**Kick-off: fine tuner for one violin string**

Players with steel strings can't set pitch accurately with the peg alone. We need a fine tuner for one ball-end string, fitted to the player's own tailpiece. Plan on 4,000 a year.

**Fits**
- Tailpiece: hardwood, 3 to 5 mm thick. The hole is usually 4.2 mm, 3.5 mm at the least, with its lower edge rounded 0.7 mm. Its centre is up to 15 mm behind the front edge.
- String: 0.26 to 0.8 mm, with a 2 mm ball. It must not rub on the tailpiece.

**Performance**
- Holds 90 N continuously without drifting, and takes 180 N without permanent bending.
- Moves the ball at least 1.5 mm, by 0.1 to 0.2 mm per turn.
- Needs no more than 30 N mm to turn at 90 N.
- Doesn't buzz while the violin is played.

**Limits**
- Mass: 3.5 g at most.
- Width: 9 mm at most, so that tuners fit side by side.
- Depth: 12 mm at most below the tailpiece's underside, with or without a string.
- The player fits and removes it by hand, without tools or damage to the wood.
- It lives with sweat and rosin dust.

**Maker**

A small machine shop for instrument fittings. It has no thread mill, and its smallest end mill is 1.5 mm in diameter. Use bar that it stocks; that excludes high-strength alloys.

The designer's answer:

**1. Gear the screw down with an elbow lever**

A screw that pulls the ball directly is the simplest tuner. With an M2 thread it moves the string 0.4 mm a turn, twice the limit, and carries the full 90 N. An elbow lever cures both. The screw pushes down on a long arm, and a short upright arm pulls the ball back.

The hole fixes the screw's axis, and the string has to leave ahead of the wood, up to 15 mm forward. A pivot at 12 mm would put the upright arm in the wood. I place it 21.3 mm ahead of the hole. At full travel the prong tips reach back to 16.8 mm, so they clear the edge.

The string sits 7.5 mm above the pivot:
- Travel per turn: 0.4 × 7.5 / 21.3 = 0.14 mm.
- Screw thrust: 90 × 7.5 / 21.3 = 32 N.
- Pivot load: √(90² + 31.7²) = 95 N.

The lever swings from 1.2° to 15.5°, which moves the ball about 1.8 mm for 5.3 mm of screw. With a 5 mm string arm the same swing would give only 1.2 mm.

**2. Hang the frame under the wood from a hollow post**

The frame lies flat under the tailpiece. A threaded post passes up through the hole and a nut clamps the wood. The thumbscrew runs down inside the post, so one hole serves both jobs.

The post is M3.5 to pass the smallest hole. Its thread root is 2.76 mm, so an M3 screw would not fit inside. M2 leaves a wall of about 0.36 mm around the 2.05 mm guide bore.

A separate post pressed into the frame would be easier to turn. But the roof there is only 1.4 mm thick, too little to hold a pressed spigot against tipping. Post and frame are therefore one piece, with a 0.6 mm radius at the foot. The rounded lower edge of the hole makes room for it.

**3. Keep the weight down without high-strength alloy**

Frame, lever, nut and knob together weigh about 2.8 g in titanium. In steel they would weigh about 5 g and break the limit alone. Aluminium is lighter, but sweat would corrode it against a bronze screw. I choose titanium grade 2, with a yield strength of 275 MPa.

The lever is 2.3 mm thick and 4.5 mm deep at its throat. Plain bending there is 32 × 17.8 × 6 / (2.3 × 4.5²) = about 73 MPa at 90 N. The curved throat raises the peak about 1.75 times, to an estimated 130 MPa. At 180 N that makes 260 MPa, too close to yield for an estimate to settle. A throat 3.5 mm deep would see 390 MPa and bend for good. Toward its tail, where the bending fades, the arm tapers to save weight.

**4. Let the string take up the play**

The frame's channel is 2.4 mm wide, which leaves the lever 0.1 mm of total side play and the frame two 0.8 mm walls. The string always presses the lever against the screw, so no spring is needed.

The screw's tip is a shallow dome in a pocket with a flat floor. The floor is tilted 8° on the lever, so it is nearly square to the screw at mid-stroke and at most 7.5° off at the ends. The side push is then 32 × tan 7.5° = 4 N. An untilted floor would give 9 N at full travel.

**5. Make the screw bronze and its head titanium**

A titanium screw could seize in the titanium post. Hard-drawn phosphor bronze doesn't, and wax helps it turn. A solid bronze head 8 mm across would weigh about 1.3 g against 0.4 g for a hollowed titanium knob, and would take the tuner to 4.3 g. So the knob is separate, pressed on a spigot 0.02 mm oversize.

The thread lies low in the post, near the lever, with a 4 mm plain guide above. With a friction of 0.3, the dry thread needs 32 × 0.87 × tan(4.2° + 19.1°) = 12 N mm. The 4.2° lead angle locks by friction.

**6. Fit both sizes of hole with one nut**

The nut has a 6 mm ring, and a 4.15 mm collar that centres the post in a 4.2 mm hole. Over a narrower hole the player turns it over, so the thread has a lead-in at both ends. On 5 mm wood it then clears the knob by 0.4 mm at full travel.

**7. Rivet the pivot without pinching the lever**

The pin is stainless steel 304. A shoulder rests on the inside of the far ear, and the hollow tail is rolled over outside it. The rivet grips that ear alone, so the channel keeps its width. Shear in the 1.38 mm tail is 48 / 1.5 = 32 MPa.

**Making**

At 4,000 a year, cutting from bar suits these small pieces better than dies.
- **Frame:** a boss is milled on the bar and turned into the post, because there is no thread mill. The outline and channel are then milled, and the pin holes drilled. The inside corner at the step is R0.8 to suit the 1.5 mm end mill.
- **Lever:** milled from both sides, with the string's hole made first in the raw block.
- **Clamp nut:** grooves milled on a slug, then turned, tapped and parted off in one chucking.
- **Knob:** underside, seat and grooves milled on a slug, then the dome turned.
- **Thumbscrew:** turned and threaded in three short lengths, each backed by the full bar.
- **Pivot pin:** turned, with a drilled tail.
- **Finish:** grey anodising on the titanium pieces.
- **Bought parts:** none.

**Assembly**

1. Slide the lever into the channel from the front, tail under the post.
2. Push the pin through and roll its tail over. Check that the lever swings freely.
3. Run the nut onto the post, collar down.
4. Press the knob on the thumbscrew, with the hub supported.
5. Wax the screw and turn it in until it meets the lever.

The player takes out the screw and then the nut, passes the post through the tailpiece, and puts both back. The nut must be hand-tight before the string goes on.

**Check against the brief**

| Target | Verdict |
|---|---|
| 3 to 5 mm wood; 3.5 and 4.2 mm holes | Met; about 1.9 mm of full thread at worst, with the nut turned over on 5 mm wood |
| Hole up to 15 mm behind the edge; string clear | Met; prong tips stay at least 16 mm ahead of the hole, even with no string |
| 0.8 mm string, 2 mm ball | Met; 1.0 mm slot |
| 90 N without drift | Not shown: with the nut slack, the post's foot sees an estimated 310 MPa against a yield of 275 MPa, and the relief from a tight nut has to be worked out. Thread locks by friction; long-term hold to be tested |
| 180 N without set | **Missed** at the post's foot, which can yield near 80 N if the nut is slack, and in the frame's walls beside the post, at an estimated 290 MPa; the lever, at an estimated 260 MPa against 275 MPa, isn't yet shown to stay below yield |
| Ball travel of 1.5 mm | Met; about 1.8 mm |
| 0.1 to 0.2 mm per turn | Met; about 0.14 mm |
| 30 N mm to turn | To be tested; 12 N mm in the dry thread, before side friction |
| No buzz | To be tested |
| 3.5 g | Met; about 3.4 g |
| 9 mm wide | Met; 8 mm |
| 12 mm below the wood | Met; 8.7 mm at full travel, 10.4 mm with the lever hanging loose |
| Fitted by hand, wood undamaged | No tools needed; grip and marking to be tested |
| Sweat and rosin | Titanium, bronze and stainless chosen for it; to be tested |

**Weak spots**

- The overload shortfall lies mainly in the post's foot. With the nut slack, its first thread would see an estimated 620 MPa at 180 N, against a yield of 275 MPa. Stronger titanium would cure it, but the shop has none. A tight nut takes part of the load off the post. How large a part, and what post can bear the rest, has still to be worked out; the model has no cure for it yet. The frame's walls beside the post need more depth: at 180 N, plain bending alone brings their lower edges to about 290 MPa. The peak in the lever's throat needs a closer sum, and more depth if it reaches yield. Before release the whole tuner must be shown to take 180 N without set, with the nut hand-tight.
- The string tips the frame with 90 × 4.9 = 441 N mm. The frame reaches 6 mm behind the post, so nut pull alone needs 441 / 6 = about 74 N to hold that; with a reach of 3 mm it would need about 150 N. If the nut is left slack, the first thread of the post sees an estimated 310 MPa at 90 N and can yield. So the fitting instructions tell the player to tighten the nut before the string. That alone doesn't close the matter: it must still be established that a hand-tight nut gives 74 N and keeps it as the wood settles. If it doesn't, the post must be made stronger.
- Nut and post are both titanium and could seize. They turn only at fitting, and by hand, but the player must always be able to undo them. Their thread should be waxed too, which isn't in the assembly steps yet, and repeated fitting tested.
- The screw's tip beds in slightly under load; the long-term test at 90 N must show that this stops.

design.py (build123d, millimetres) builds the pieces and their assembly, and ends with product, the parts list, where each made piece names the folder of its shop programs. Its other words: bodies: what moves as one, the first standing still; joins: how the copies of a body hold; joints: a tree, each at 0 in the pose drawn; holds_by: the pair that keeps a setting, or hand, or load; stops: copies that meet at the end of a range; followers: pushed along until they touch; order: each copy with the way it comes from, and how far; show: about six seconds of the product at work; stands: false if it is held, hung or bolted down; mounted: what a wall, door or bench holds; set: formed after fitting; comes_out: pulls right out; part_of: the larger machine; carries: the load of its use; yearly: how many are made in a year; spec: the ratings, loads, sizes and flows of such a product.

FILE: design.py
"""Long-lever titanium fine tuner for one ball-end violin string."""
from math import asin, atan2, cos, degrees, hypot, radians, sin, sqrt, tan

from build123d import *


TITANIUM = "titanium grade 2"
BRONZE = "phosphor bronze"
GUNMETAL = "#707075 titanium"
STRING_N = 90  # the most that a steel E string pulls; it also returns the lever

# Frame: origin on the post's axis, in the face that lies under the tailpiece
FRAME_W = 4.0
FRAME_REAR = -6.0  # the reach behind the post holds the frame against the string's tipping
FRAME_NOSE, NOSE_RAKE = 23.7, 18
PIVOT_X, PIVOT_Z = 21.3, -2.6
BELLY, TAPER = 1.6, 3.2  # the underside: below the pivot, and degrees that it rises toward the rear
REAR_R = 2.4
STEP_X, STEP_Z = 18.8, -1.2
STEP_R = 0.8  # just over the smallest end mill's radius
CHIN_R, BROW_R = 2.4, 0.4
FRAME_EDGE = 0.1
CHANNEL_W = 2.4
ROOF_FRONT, ROOF_REAR = 0.5, 1.64  # roof over the channel, at the step and at the rear end
LIP_L, LIP_ANGLE = 1.0, 14  # the roof's end is bevelled from below to clear the lever's throat

# Post, in one piece with the frame: it passes a violin tailpiece's keyhole, whose eased edge takes its foot
KEYHOLE_D = 4.2  # the usual one; 3.5 is the least
POST_D, POST_PITCH = 3.5, 0.6  # M3.5, 6g
POST_H = 7.4
NECK_H = 1.4
FOOT_R = 0.6
POST_CHAMFER, POST_MOUTH_D = 0.3, 2.3
GUIDE_D, GUIDE_Z = 2.05, 3.4  # a plain bore steadies the thumbscrew above; its thread lies low, close to the lever

# Clamp nut: the collar sinks into the keyhole and centres the post, and the full ring bears on the wood.
# Over a narrower hole the nut goes on flat face down, so its thread has a lead-in at both ends.
NUT_D, NUT_H = 6.0, 1.8
COLLAR_D, COLLAR_H, COLLAR_CHAMFER = KEYHOLE_D - 0.05, 0.8, 0.1
NUT_MOUTH_D = 3.9
COLLAR_MOUTH_D = 3.6
NUT_FLUTES = 24
NUT_Z = 3.8  # the ring's underside above the frame

# Knob, and the thumbscrew that is pressed into it: origin under the knob
HEAD_D, HEAD_H, DOME = 8.0, 2.8, 0.3
HEAD_FLUTES = 28
RIM_CHAMFER = 0.15
FLUTE_R, FLUTE_DEPTH = 0.75, 0.12  # straight knurl, cut with the smallest end mill
SEAT_D, SEAT_L, SEAT_CHAMFER = 2.0, 2.6, 0.1  # reamed
RECESS_D, RECESS_W, RECESS_H = 6.4, 1.5, 1.8  # a ring groove underneath saves the weight that the bronze adds
SPIGOT_D, SPIGOT_L = SEAT_D + 0.02, 2.0  # press fit
HUB_D, HUB_H = 3.0, 0.6  # takes the press's push, and meets the post at full travel
SCREW_D, SCREW_PITCH = 2.0, 0.4  # M2, 6g, waxed at assembly
SCREW_L = 15.0
RUNOUT = 0.9  # plain shank under the hub
TIP_D, TIP_R, TIP_ANGLE = 1.2, 3.0, 30  # a shallow dome on a cone

# Lever: origin on the pivot, drawn closed into the frame
LEVER_T, FORK_T = 2.3, 3.2
FLARE_LOW, FLARE_HIGH = 5.2, 7.3
ARM_L, ARM_TOP = 24.2, 1.6
ARM_ROOT = 2.0  # the arm's top rises to the throat, where it is bent most
ARM_BELLY, ARM_TAPER = 3.0, 7.7  # deep at the throat, slim at the tail
HEEL_R, ARM_EDGE = 1.1, 0.15
LEVER_FRONT = 2.0
ELBOW_R = 3.0
LEVER_H = 11.0
CROWN_R, PRONG_R, PRONG_ARC = 3.2, 0.5, 145
CUSP_X, CUSP_Z = -1.4, 5.5  # lower lip of the hollow that seats the ball
THROAT_R = 2.4
LEVER_EDGE, BEVEL_ARC = 0.3, 105
SLOT_W = 1.0  # passes strings to 0.8 mm, holds the standard 2 mm ball end
STRING_Z = 8.0  # the drilled end of the slot
STRING_MOUTH_D, SLOT_EDGE = 1.5, 0.2
TRACK_L, TRACK_W, TRACK_R = 1.2, 1.6, 4.0  # pocket for the screw's tip
TRACK_X, TRACK_Z = -21.5, 1.4  # the middle of its floor
TRACK_TILT = 8  # the floor is square to the screw at mid-stroke, so it hardly pushes the tip aside
OPEN = 7.2  # degrees that the lever stands out of the frame
SHUT, DROP = 1.2, 20  # the same against the roof, and, with no string, against the step

# Pivot pin: origin under the head; a shouldered semi-tubular rivet, snug in both ears
PIN_HEAD_D, PIN_HEAD_H, PIN_EDGE = 2.5, 0.5, 0.1
PIVOT_HOLE, EAR_HOLE, TAIL_HOLE = 1.8, 1.75, 1.4  # in the lever, the near ear and the far ear
PIN_PLAY, PIN_LEAD = 0.02, 0.05  # in the ears, and the lead-in of the shoulder
PIN_GAP = 0.1  # under the head: the rivet grips the far ear alone and leaves the channel its width
HOLLOW_D, HOLLOW_L = 1.0, 0.2  # the tail is a thin tube from this far inside the ear: it rolls over before the shank can swell
RIVET_D, RIVET_H, RIVET_R = 1.9, 0.2, 0.15  # as rolled over

EAR_T = (FRAME_W - CHANNEL_W) / 2
SHANK_L = PIN_GAP + EAR_T + CHANNEL_W
PIN_D, TAIL_D = EAR_HOLE - PIN_PLAY, TAIL_HOLE - PIN_PLAY
CROWN_X, CROWN_Z = LEVER_FRONT - CROWN_R, LEVER_H - CROWN_R
CROWN_AXIS = Axis((CROWN_X, 0, CROWN_Z), (0, -1, 0))
TIP_Z = TIP_R - sqrt(TIP_R**2 - TIP_D**2 / 4)
TIP_L = TIP_Z + (SCREW_D - TIP_D) / 2 / tan(radians(TIP_ANGLE))
TRACK = Pos(TRACK_X, TRACK_Z) * Rot(0, 0, -TRACK_TILT)
DOME_R = ((HEAD_D / 2 - RIM_CHAMFER) ** 2 + DOME**2) / (2 * DOME)


def underside(x, belly=BELLY, taper=TAPER):
    """Height of a tapered underside over the pivot, at x ahead of the pivot."""
    return -belly - x * tan(radians(taper))


def roof(x):
    """Height of the channel's roof at x."""
    return -ROOF_REAR + (ROOF_REAR - ROOF_FRONT) * (x - FRAME_REAR) / (STEP_X - FRAME_REAR)


def roof_line(past):
    """The channel's roof from front to rear, running so far past both ends."""
    front, lip, rear = FRAME_NOSE + past, STEP_X - LIP_L, FRAME_REAR - past
    return (front, roof(lip) + (front - lip) * tan(radians(LIP_ANGLE))), (lip, roof(lip)), (rear, roof(rear))


def corner(sketch, x, z):
    return sketch.vertices().sort_by_distance((x, z, 0))[0]


def frame_outline():
    heel = (FRAME_REAR, PIVOT_Z + underside(FRAME_REAR - PIVOT_X))
    chin_x = FRAME_NOSE - (STEP_Z - PIVOT_Z + BELLY) * tan(radians(NOSE_RAKE))
    chin = (chin_x, PIVOT_Z + underside(chin_x - PIVOT_X))
    brow, step = (FRAME_NOSE, STEP_Z), (STEP_X, STEP_Z)
    with BuildSketch() as outline:
        Polygon((FRAME_REAR, 0), heel, chin, brow, step, (STEP_X, 0), align=None)
        for point, radius in ((heel, REAR_R), (chin, CHIN_R), (brow, BROW_R), (step, STEP_R)):
            fillet(corner(outline, *point), radius)
    return outline.sketch


def make_frame():
    with BuildPart() as frame:
        with BuildSketch(Plane.XZ):
            add(frame_outline())
        extrude(amount=FRAME_W / 2, both=True)
        sides = frame.faces().filter_by(Plane.XZ)
        chamfer(sides.edges().filter_by(lambda edge: edge.center().Z < -FRAME_EDGE), FRAME_EDGE)
        # post, whose foot runs out at the frame's sides
        with BuildSketch(Plane.XZ):
            with BuildLine():
                foot = RadiusArc((POST_D / 2 + FOOT_R, 0), (POST_D / 2, FOOT_R), FOOT_R)
                Polyline(foot @ 1, (POST_D / 2, POST_H - POST_CHAMFER), (POST_D / 2 - POST_CHAMFER, POST_H), (0, POST_H), (0, 0), foot @ 0)
            make_face()
        revolve(axis=Axis.Z)
        for way in (1, -1):
            split(bisect_by=Plane((0, way * FRAME_W / 2, 0), z_dir=(0, -way, 0)))
        # channel for the lever
        low = 2 * PIVOT_Z
        with BuildSketch(Plane.XZ):
            Polygon(*roof_line(1), (FRAME_REAR - 1, low), (FRAME_NOSE + 1, low), align=None)
        extrude(amount=CHANNEL_W / 2, both=True, mode=Mode.SUBTRACT)
        # the thumbscrew's guide above, its thread below
        with Locations((0, 0, POST_H)):
            CounterSinkHole(GUIDE_D / 2, POST_MOUTH_D / 2, depth=POST_H - GUIDE_Z, counter_sink_angle=90)
            Hole(SCREW_D / 2)
        # pin holes: the shank in the near ear, the tail in the far one
        for d, reach in ((EAR_HOLE, FRAME_W), (TAIL_HOLE, -FRAME_W)):
            with BuildSketch(Plane.XZ), Locations((PIVOT_X, PIVOT_Z)):
                Circle(d / 2)
            extrude(amount=reach, mode=Mode.SUBTRACT)
    return frame.part


def flutes(d, count):
    """The straight grooves round a rim."""
    with BuildSketch() as grooves:
        with PolarLocations(d / 2 - FLUTE_DEPTH + FLUTE_R, count):
            Circle(FLUTE_R)
    return grooves.sketch


def make_clamp_nut():
    bore, collar, rim = POST_D / 2, COLLAR_D / 2, NUT_D / 2
    with BuildPart() as nut:
        with BuildSketch(Plane.XZ) as section:
            Polygon((bore, -COLLAR_H), (collar, -COLLAR_H), (collar, 0), (rim, 0), (rim, NUT_H), (bore, NUT_H), align=None)
            for r, z, size in ((bore, -COLLAR_H, COLLAR_MOUTH_D / 2 - bore), (collar, -COLLAR_H, COLLAR_CHAMFER),
                               (rim, 0, RIM_CHAMFER), (rim, NUT_H, RIM_CHAMFER), (bore, NUT_H, NUT_MOUTH_D / 2 - bore)):
                chamfer(corner(section, r, z), size)
        revolve(axis=Axis.Z)
        extrude(flutes(NUT_D, NUT_FLUTES), amount=NUT_H, mode=Mode.SUBTRACT)
    return nut.part


def make_knob():
    rim = HEAD_D / 2 - RIM_CHAMFER
    with BuildPart() as knob:
        with BuildSketch(Plane.XZ) as section:
            with BuildLine():
                dome = RadiusArc((0, HEAD_H + DOME), (rim, HEAD_H), DOME_R)
                Polyline(dome @ 0, (0, SEAT_L), (SEAT_D / 2, SEAT_L), (SEAT_D / 2, 0), (rim, 0),
                         (HEAD_D / 2, RIM_CHAMFER), (HEAD_D / 2, HEAD_H - RIM_CHAMFER), dome @ 1)
            make_face()
            chamfer(corner(section, SEAT_D / 2, 0), SEAT_CHAMFER)
            with Locations((RECESS_D / 2, 0)):
                Rectangle(RECESS_W, RECESS_H, align=(Align.MAX, Align.MIN), mode=Mode.SUBTRACT)
        revolve(axis=Axis.Z)
        extrude(flutes(HEAD_D, HEAD_FLUTES), amount=HEAD_H, mode=Mode.SUBTRACT)
    return knob.part


def make_thumbscrew():
    with BuildPart() as screw:
        with BuildSketch(Plane.XZ) as section:
            with BuildLine():
                tip = RadiusArc((0, -SCREW_L), (TIP_D / 2, TIP_Z - SCREW_L), -TIP_R)
                Polyline(tip @ 1, (SCREW_D / 2, TIP_L - SCREW_L), (SCREW_D / 2, -HUB_H), (HUB_D / 2, -HUB_H), (HUB_D / 2, 0),
                         (SPIGOT_D / 2, 0), (SPIGOT_D / 2, SPIGOT_L), (0, SPIGOT_L), tip @ 0)
            make_face()
            chamfer(corner(section, SPIGOT_D / 2, SPIGOT_L), SEAT_CHAMFER)
        revolve(axis=Axis.Z)
    return screw.part


def lever_outline():
    heel, elbow = ((x, underside(x, ARM_BELLY, ARM_TAPER)) for x in (-ARM_L, LEVER_FRONT))
    throat = CUSP_X - sqrt(THROAT_R**2 - (CUSP_Z - ARM_ROOT - THROAT_R) ** 2)
    with BuildSketch() as outline:
        with BuildLine():
            Polyline((throat, ARM_ROOT), (-ARM_L, ARM_TOP), heel, elbow, (LEVER_FRONT, CROWN_Z))
            crown = CenterArc((CROWN_X, CROWN_Z), CROWN_R, 0, 90)
            tip = JernArc(crown @ 1, crown % 1, PRONG_R, PRONG_ARC)
            TangentArc(tip @ 1, (CUSP_X, CUSP_Z), tangent=tip % 1)  # the ball's hollow
            RadiusArc((CUSP_X, CUSP_Z), (throat, ARM_ROOT), THROAT_R)
        make_face()
        fillet(corner(outline, *heel), HEEL_R)
        fillet(corner(outline, *elbow), ELBOW_R)
    return outline.sketch


def front_bevel():
    """The chamfer that runs up one front edge of the lever and over its crown."""
    with BuildPart() as bevel:
        for z, t in ((-ELBOW_R, LEVER_T), (FLARE_LOW, LEVER_T), (FLARE_HIGH, FORK_T), (CROWN_Z, FORK_T)):
            with BuildSketch(Plane.XY.offset(z)), Locations((LEVER_FRONT, t / 2)):
                Polygon((-2 * LEVER_EDGE, LEVER_EDGE), (LEVER_EDGE, -2 * LEVER_EDGE), (LEVER_EDGE, LEVER_EDGE), align=None)
        loft(ruled=True)
        revolve(bevel.faces().sort_by(Axis.Z)[-1], CROWN_AXIS, BEVEL_ARC)
    return bevel.part


def make_lever():
    bevel = front_bevel()
    with BuildPart() as lever:
        with BuildSketch(Plane.XZ):
            add(lever_outline())
        extrude(amount=FORK_T / 2, both=True)
        # thin in the channel, flaring to the fork
        with BuildSketch(Plane.YZ):
            Polygon((LEVER_T / 2, -ARM_L), (FORK_T, -ARM_L), (FORK_T, FLARE_HIGH), (FORK_T / 2, FLARE_HIGH), (LEVER_T / 2, FLARE_LOW), align=None)
            mirror(about=Plane.YZ)
        extrude(amount=ARM_L, both=True, mode=Mode.SUBTRACT)
        chamfer(lever.faces().filter_by(Plane.XZ).edges().filter_by(lambda edge: edge.center().Z < ARM_ROOT), ARM_EDGE)
        add([bevel, bevel.mirror(Plane.XZ)], mode=Mode.SUBTRACT)
        # pivot hole and the track for the screw's tip
        with BuildSketch(Plane.XZ):
            Circle(PIVOT_HOLE / 2)
        extrude(amount=FORK_T, both=True, mode=Mode.SUBTRACT)
        with BuildSketch(Plane.XZ), Locations(TRACK * Pos(0, TRACK_R)):
            SlotCenterToCenter(TRACK_L, 2 * TRACK_R)
        extrude(amount=TRACK_W / 2, both=True, mode=Mode.SUBTRACT)
        # string slot, ending in a countersunk hole, with chamfered lips
        with Locations(Plane.YZ.offset(LEVER_FRONT)), Locations((0, STRING_Z)):
            CounterSinkHole(SLOT_W / 2, STRING_MOUTH_D / 2, depth=CROWN_R, counter_sink_angle=90)
        with Locations((0, 0, STRING_Z)):
            Box(LEVER_H, SLOT_W, LEVER_H, align=(Align.CENTER, Align.CENTER, Align.MIN), mode=Mode.SUBTRACT)
        with BuildSketch(Plane((LEVER_FRONT, 0, CROWN_Z))):
            Polygon((-SLOT_W / 2 - SLOT_EDGE, 0), (SLOT_EDGE, -SLOT_W / 2 - 2 * SLOT_EDGE), (SLOT_EDGE, SLOT_W / 2 + 2 * SLOT_EDGE), align=None)
        revolve(axis=CROWN_AXIS, revolution_arc=BEVEL_ARC, mode=Mode.SUBTRACT)
    return lever.part


def make_pivot_pin(stub=0):
    """As riveted; or, given a stub, before it, with the straight tail so far out of the ear."""
    far = -SHANK_L - EAR_T
    end = far - (stub or RIVET_H)
    roll = [(TAIL_D / 2, end)] if stub else [(RIVET_D / 2, end), (RIVET_D / 2, far), (TAIL_D / 2, far)]
    with BuildPart() as pin:
        with BuildSketch(Plane.XZ) as section:
            Polygon((0, PIN_HEAD_H), (0, far + HOLLOW_L), (HOLLOW_D / 2, far + HOLLOW_L), (HOLLOW_D / 2, end), *roll,
                    (TAIL_D / 2, -SHANK_L), (PIN_D / 2, -SHANK_L), (PIN_D / 2, 0), (PIN_HEAD_D / 2, 0), (PIN_HEAD_D / 2, PIN_HEAD_H), align=None)
            chamfer(corner(section, PIN_HEAD_D / 2, PIN_HEAD_H), PIN_EDGE)
            chamfer(corner(section, PIN_D / 2, -SHANK_L), PIN_LEAD)
            if not stub:
                fillet([corner(section, d / 2, end) for d in (HOLLOW_D, RIVET_D)], RIVET_R)
        revolve(axis=Axis.Z)
    return pin.part


TOP = 5.6  # the frame's top face over the floor
TIP_OVER = TRACK_X * sin(radians(TRACK_TILT)) + TRACK_Z * cos(radians(TRACK_TILT)) + TIP_R  # centre of the screw's tip over the pivot, square to the track
TIP_AT = (TIP_OVER - PIVOT_X * sin(radians(OPEN - TRACK_TILT))) / cos(radians(OPEN - TRACK_TILT))
SCREW_Z = PIVOT_Z + TIP_AT - TIP_R + SCREW_L
STROKE = SCREW_Z - HUB_H - POST_H  # left until the hub meets the post
TIGHT = TRACK_TILT + degrees(asin(TIP_OVER / hypot(PIVOT_X, STROKE - TIP_AT)) + atan2(STROKE - TIP_AT, PIVOT_X))

if __name__ == "__main__":
    assembly = Compound(children=[
        Location((0, 0, TOP)) * make_frame(),  # Frame-1
        Location((PIVOT_X, 0, TOP + PIVOT_Z), (0, -OPEN, 0)) * make_lever(),  # Lever-1
        Location((PIVOT_X, -FRAME_W / 2 - PIN_GAP, TOP + PIVOT_Z), (90, 0, 0)) * make_pivot_pin(),  # Pivot pin-1
        Location((0, 0, TOP + NUT_Z)) * make_clamp_nut(),  # Clamp nut-1
        Location((0, 0, TOP + SCREW_Z)) * make_thumbscrew(),  # Thumbscrew-1
        Location((0, 0, TOP + SCREW_Z)) * make_knob(),  # Knob-1
    ])

SCREW_OUT, SCREW_IN = (360 * mm / SCREW_PITCH for mm in (SCREW_Z - SCREW_L - POST_H, STROKE))
NUT_OFF, NUT_DOWN = (360 * (NUT_Z - COLLAR_H - z) / POST_PITCH for z in (POST_H, NECK_H))
BALL_SEAT = list(Vector(0, 0, STRING_Z - SLOT_W / 2).rotate(Axis.Y, -OPEN) + (PIVOT_X, 0, TOP + PIVOT_Z))
product = {
    "name": "Violin fine tuner",
    "yearly": 4000,
    "pieces": {
        "Frame": {"folder": "frame", "material": TITANIUM, "finish": GUNMETAL, "threads": [
            {"male": True, "d": POST_D, "pitch": POST_PITCH, "from": [0, 0, NECK_H], "to": [0, 0, POST_H]},
            {"male": False, "d": SCREW_D, "pitch": SCREW_PITCH, "from": [0, 0, roof(0)], "to": [0, 0, GUIDE_Z]}]},
        "Lever": {"folder": "lever", "material": TITANIUM, "finish": GUNMETAL},
        "Pivot pin": {"folder": "pivot_pin", "material": "stainless steel 304", "finish": "stainless steel", "set": True},
        "Clamp nut": {"folder": "clamp_nut", "material": TITANIUM, "finish": GUNMETAL, "threads": [
            {"male": False, "d": POST_D, "pitch": POST_PITCH, "from": [0, 0, -COLLAR_H], "to": [0, 0, NUT_H]}]},
        "Thumbscrew": {"folder": "thumbscrew", "material": BRONZE, "finish": "#a09278 bronze", "threads": [
            {"male": True, "d": SCREW_D, "pitch": SCREW_PITCH, "from": [0, 0, TIP_L - SCREW_L], "to": [0, 0, -HUB_H - RUNOUT]}]},
        "Knob": {"folder": "knob", "material": TITANIUM, "finish": GUNMETAL},
    },
    "bodies": {"frame": ["Frame-1", "Pivot pin-1"], "lever": ["Lever-1"], "screw": ["Thumbscrew-1", "Knob-1"], "nut": ["Clamp nut-1"]},
    "joins": [["Pivot pin-1", "Frame-1", "stake"], ["Knob-1", "Thumbscrew-1", "press"]],
    "joints": [
        {"name": "tune", "type": "screw", "on": "frame", "moves": "screw", "at": [0, 0, TOP], "axis": [0, 0, -1],
         "pitch": SCREW_PITCH, "range": [SCREW_OUT, SCREW_IN], "comes_out": True},
        # the screw drives the lever from SHUT to TIGHT; it goes on to DROP only when it hangs loose
        {"name": "swing", "type": "hinge", "on": "frame", "moves": "lever", "at": [PIVOT_X, 0, TOP + PIVOT_Z], "axis": [0, -1, 0],
         "range": [SHUT - OPEN, DROP - OPEN], "holds_by": "load"},
        # the nut leaves its thread here, but lifts clear only once the thumbscrew is out
        {"name": "clamp", "type": "screw", "on": "frame", "moves": "nut", "at": [0, 0, TOP], "axis": [0, 0, -1],
         "pitch": POST_PITCH, "range": [NUT_OFF, NUT_DOWN], "comes_out": True},
    ],
    # the violin's string, not a spring or its weight, presses the lever on the screw
    "followers": [{"joint": "swing", "between": ["Lever-1", "Thumbscrew-1"], "toward": -1}],
    "stops": [{"joint": "tune", "at": SCREW_IN, "between": ["Thumbscrew-1", "Frame-1"]},
              {"joint": "swing", "at": SHUT - OPEN, "between": ["Lever-1", "Frame-1"]},
              {"joint": "swing", "at": DROP - OPEN, "between": ["Lever-1", "Frame-1"]}],
    "order": [
        {"put": ["Frame-1"]},
        {"put": ["Lever-1"], "from": [1, 0, 0], "travel": 30},
        {"put": ["Pivot pin-1"], "from": [0, -1, 0], "travel": 8},
        {"put": ["Clamp nut-1"], "from": [0, 0, 1], "travel": 8},
        {"group": "screw", "steps": [{"put": ["Thumbscrew-1"]}, {"put": ["Knob-1"], "from": [0, 0, 1], "travel": 5}]},
        {"put": ["@screw"], "from": [0, 0, 1], "travel": 16},
    ],
    "show": [
        {"move": {"clamp": -540}, "seconds": 0.6},
        {"move": {"clamp": 0}, "seconds": 0.6},
        {"move": {"tune": -1800}, "seconds": 1.3},
        {"move": {"tune": 2700}, "seconds": 2.6},
        {"move": {"tune": 0}, "seconds": 1.4},
    ],
    "carries": [{"on": ["Lever-1"], "newtons": STRING_N, "way": [1, 0, 0]}],
    "spec": {
        "size": [29.5, 8, 19.8], "grams": 3.4, "mates": [["Frame-1", "M3.5x0.6"]],
        "loads": [{"on": "Lever-1", "newtons": STRING_N, "way": [1, 0, 0], "at": BALL_SEAT}],
        "work": [{"drive": "tune", "by": "finger", "out": "swing", "travel": TIGHT - SHUT, "newtons": STRING_N * (STRING_Z - SLOT_W / 2)}],
    },
    # the nut clamps the violin's tailpiece, 3 to 5 thick and not drawn, on the frame
    "stands": False, "mounted": ["Frame-1"], "part_of": "violin",
}
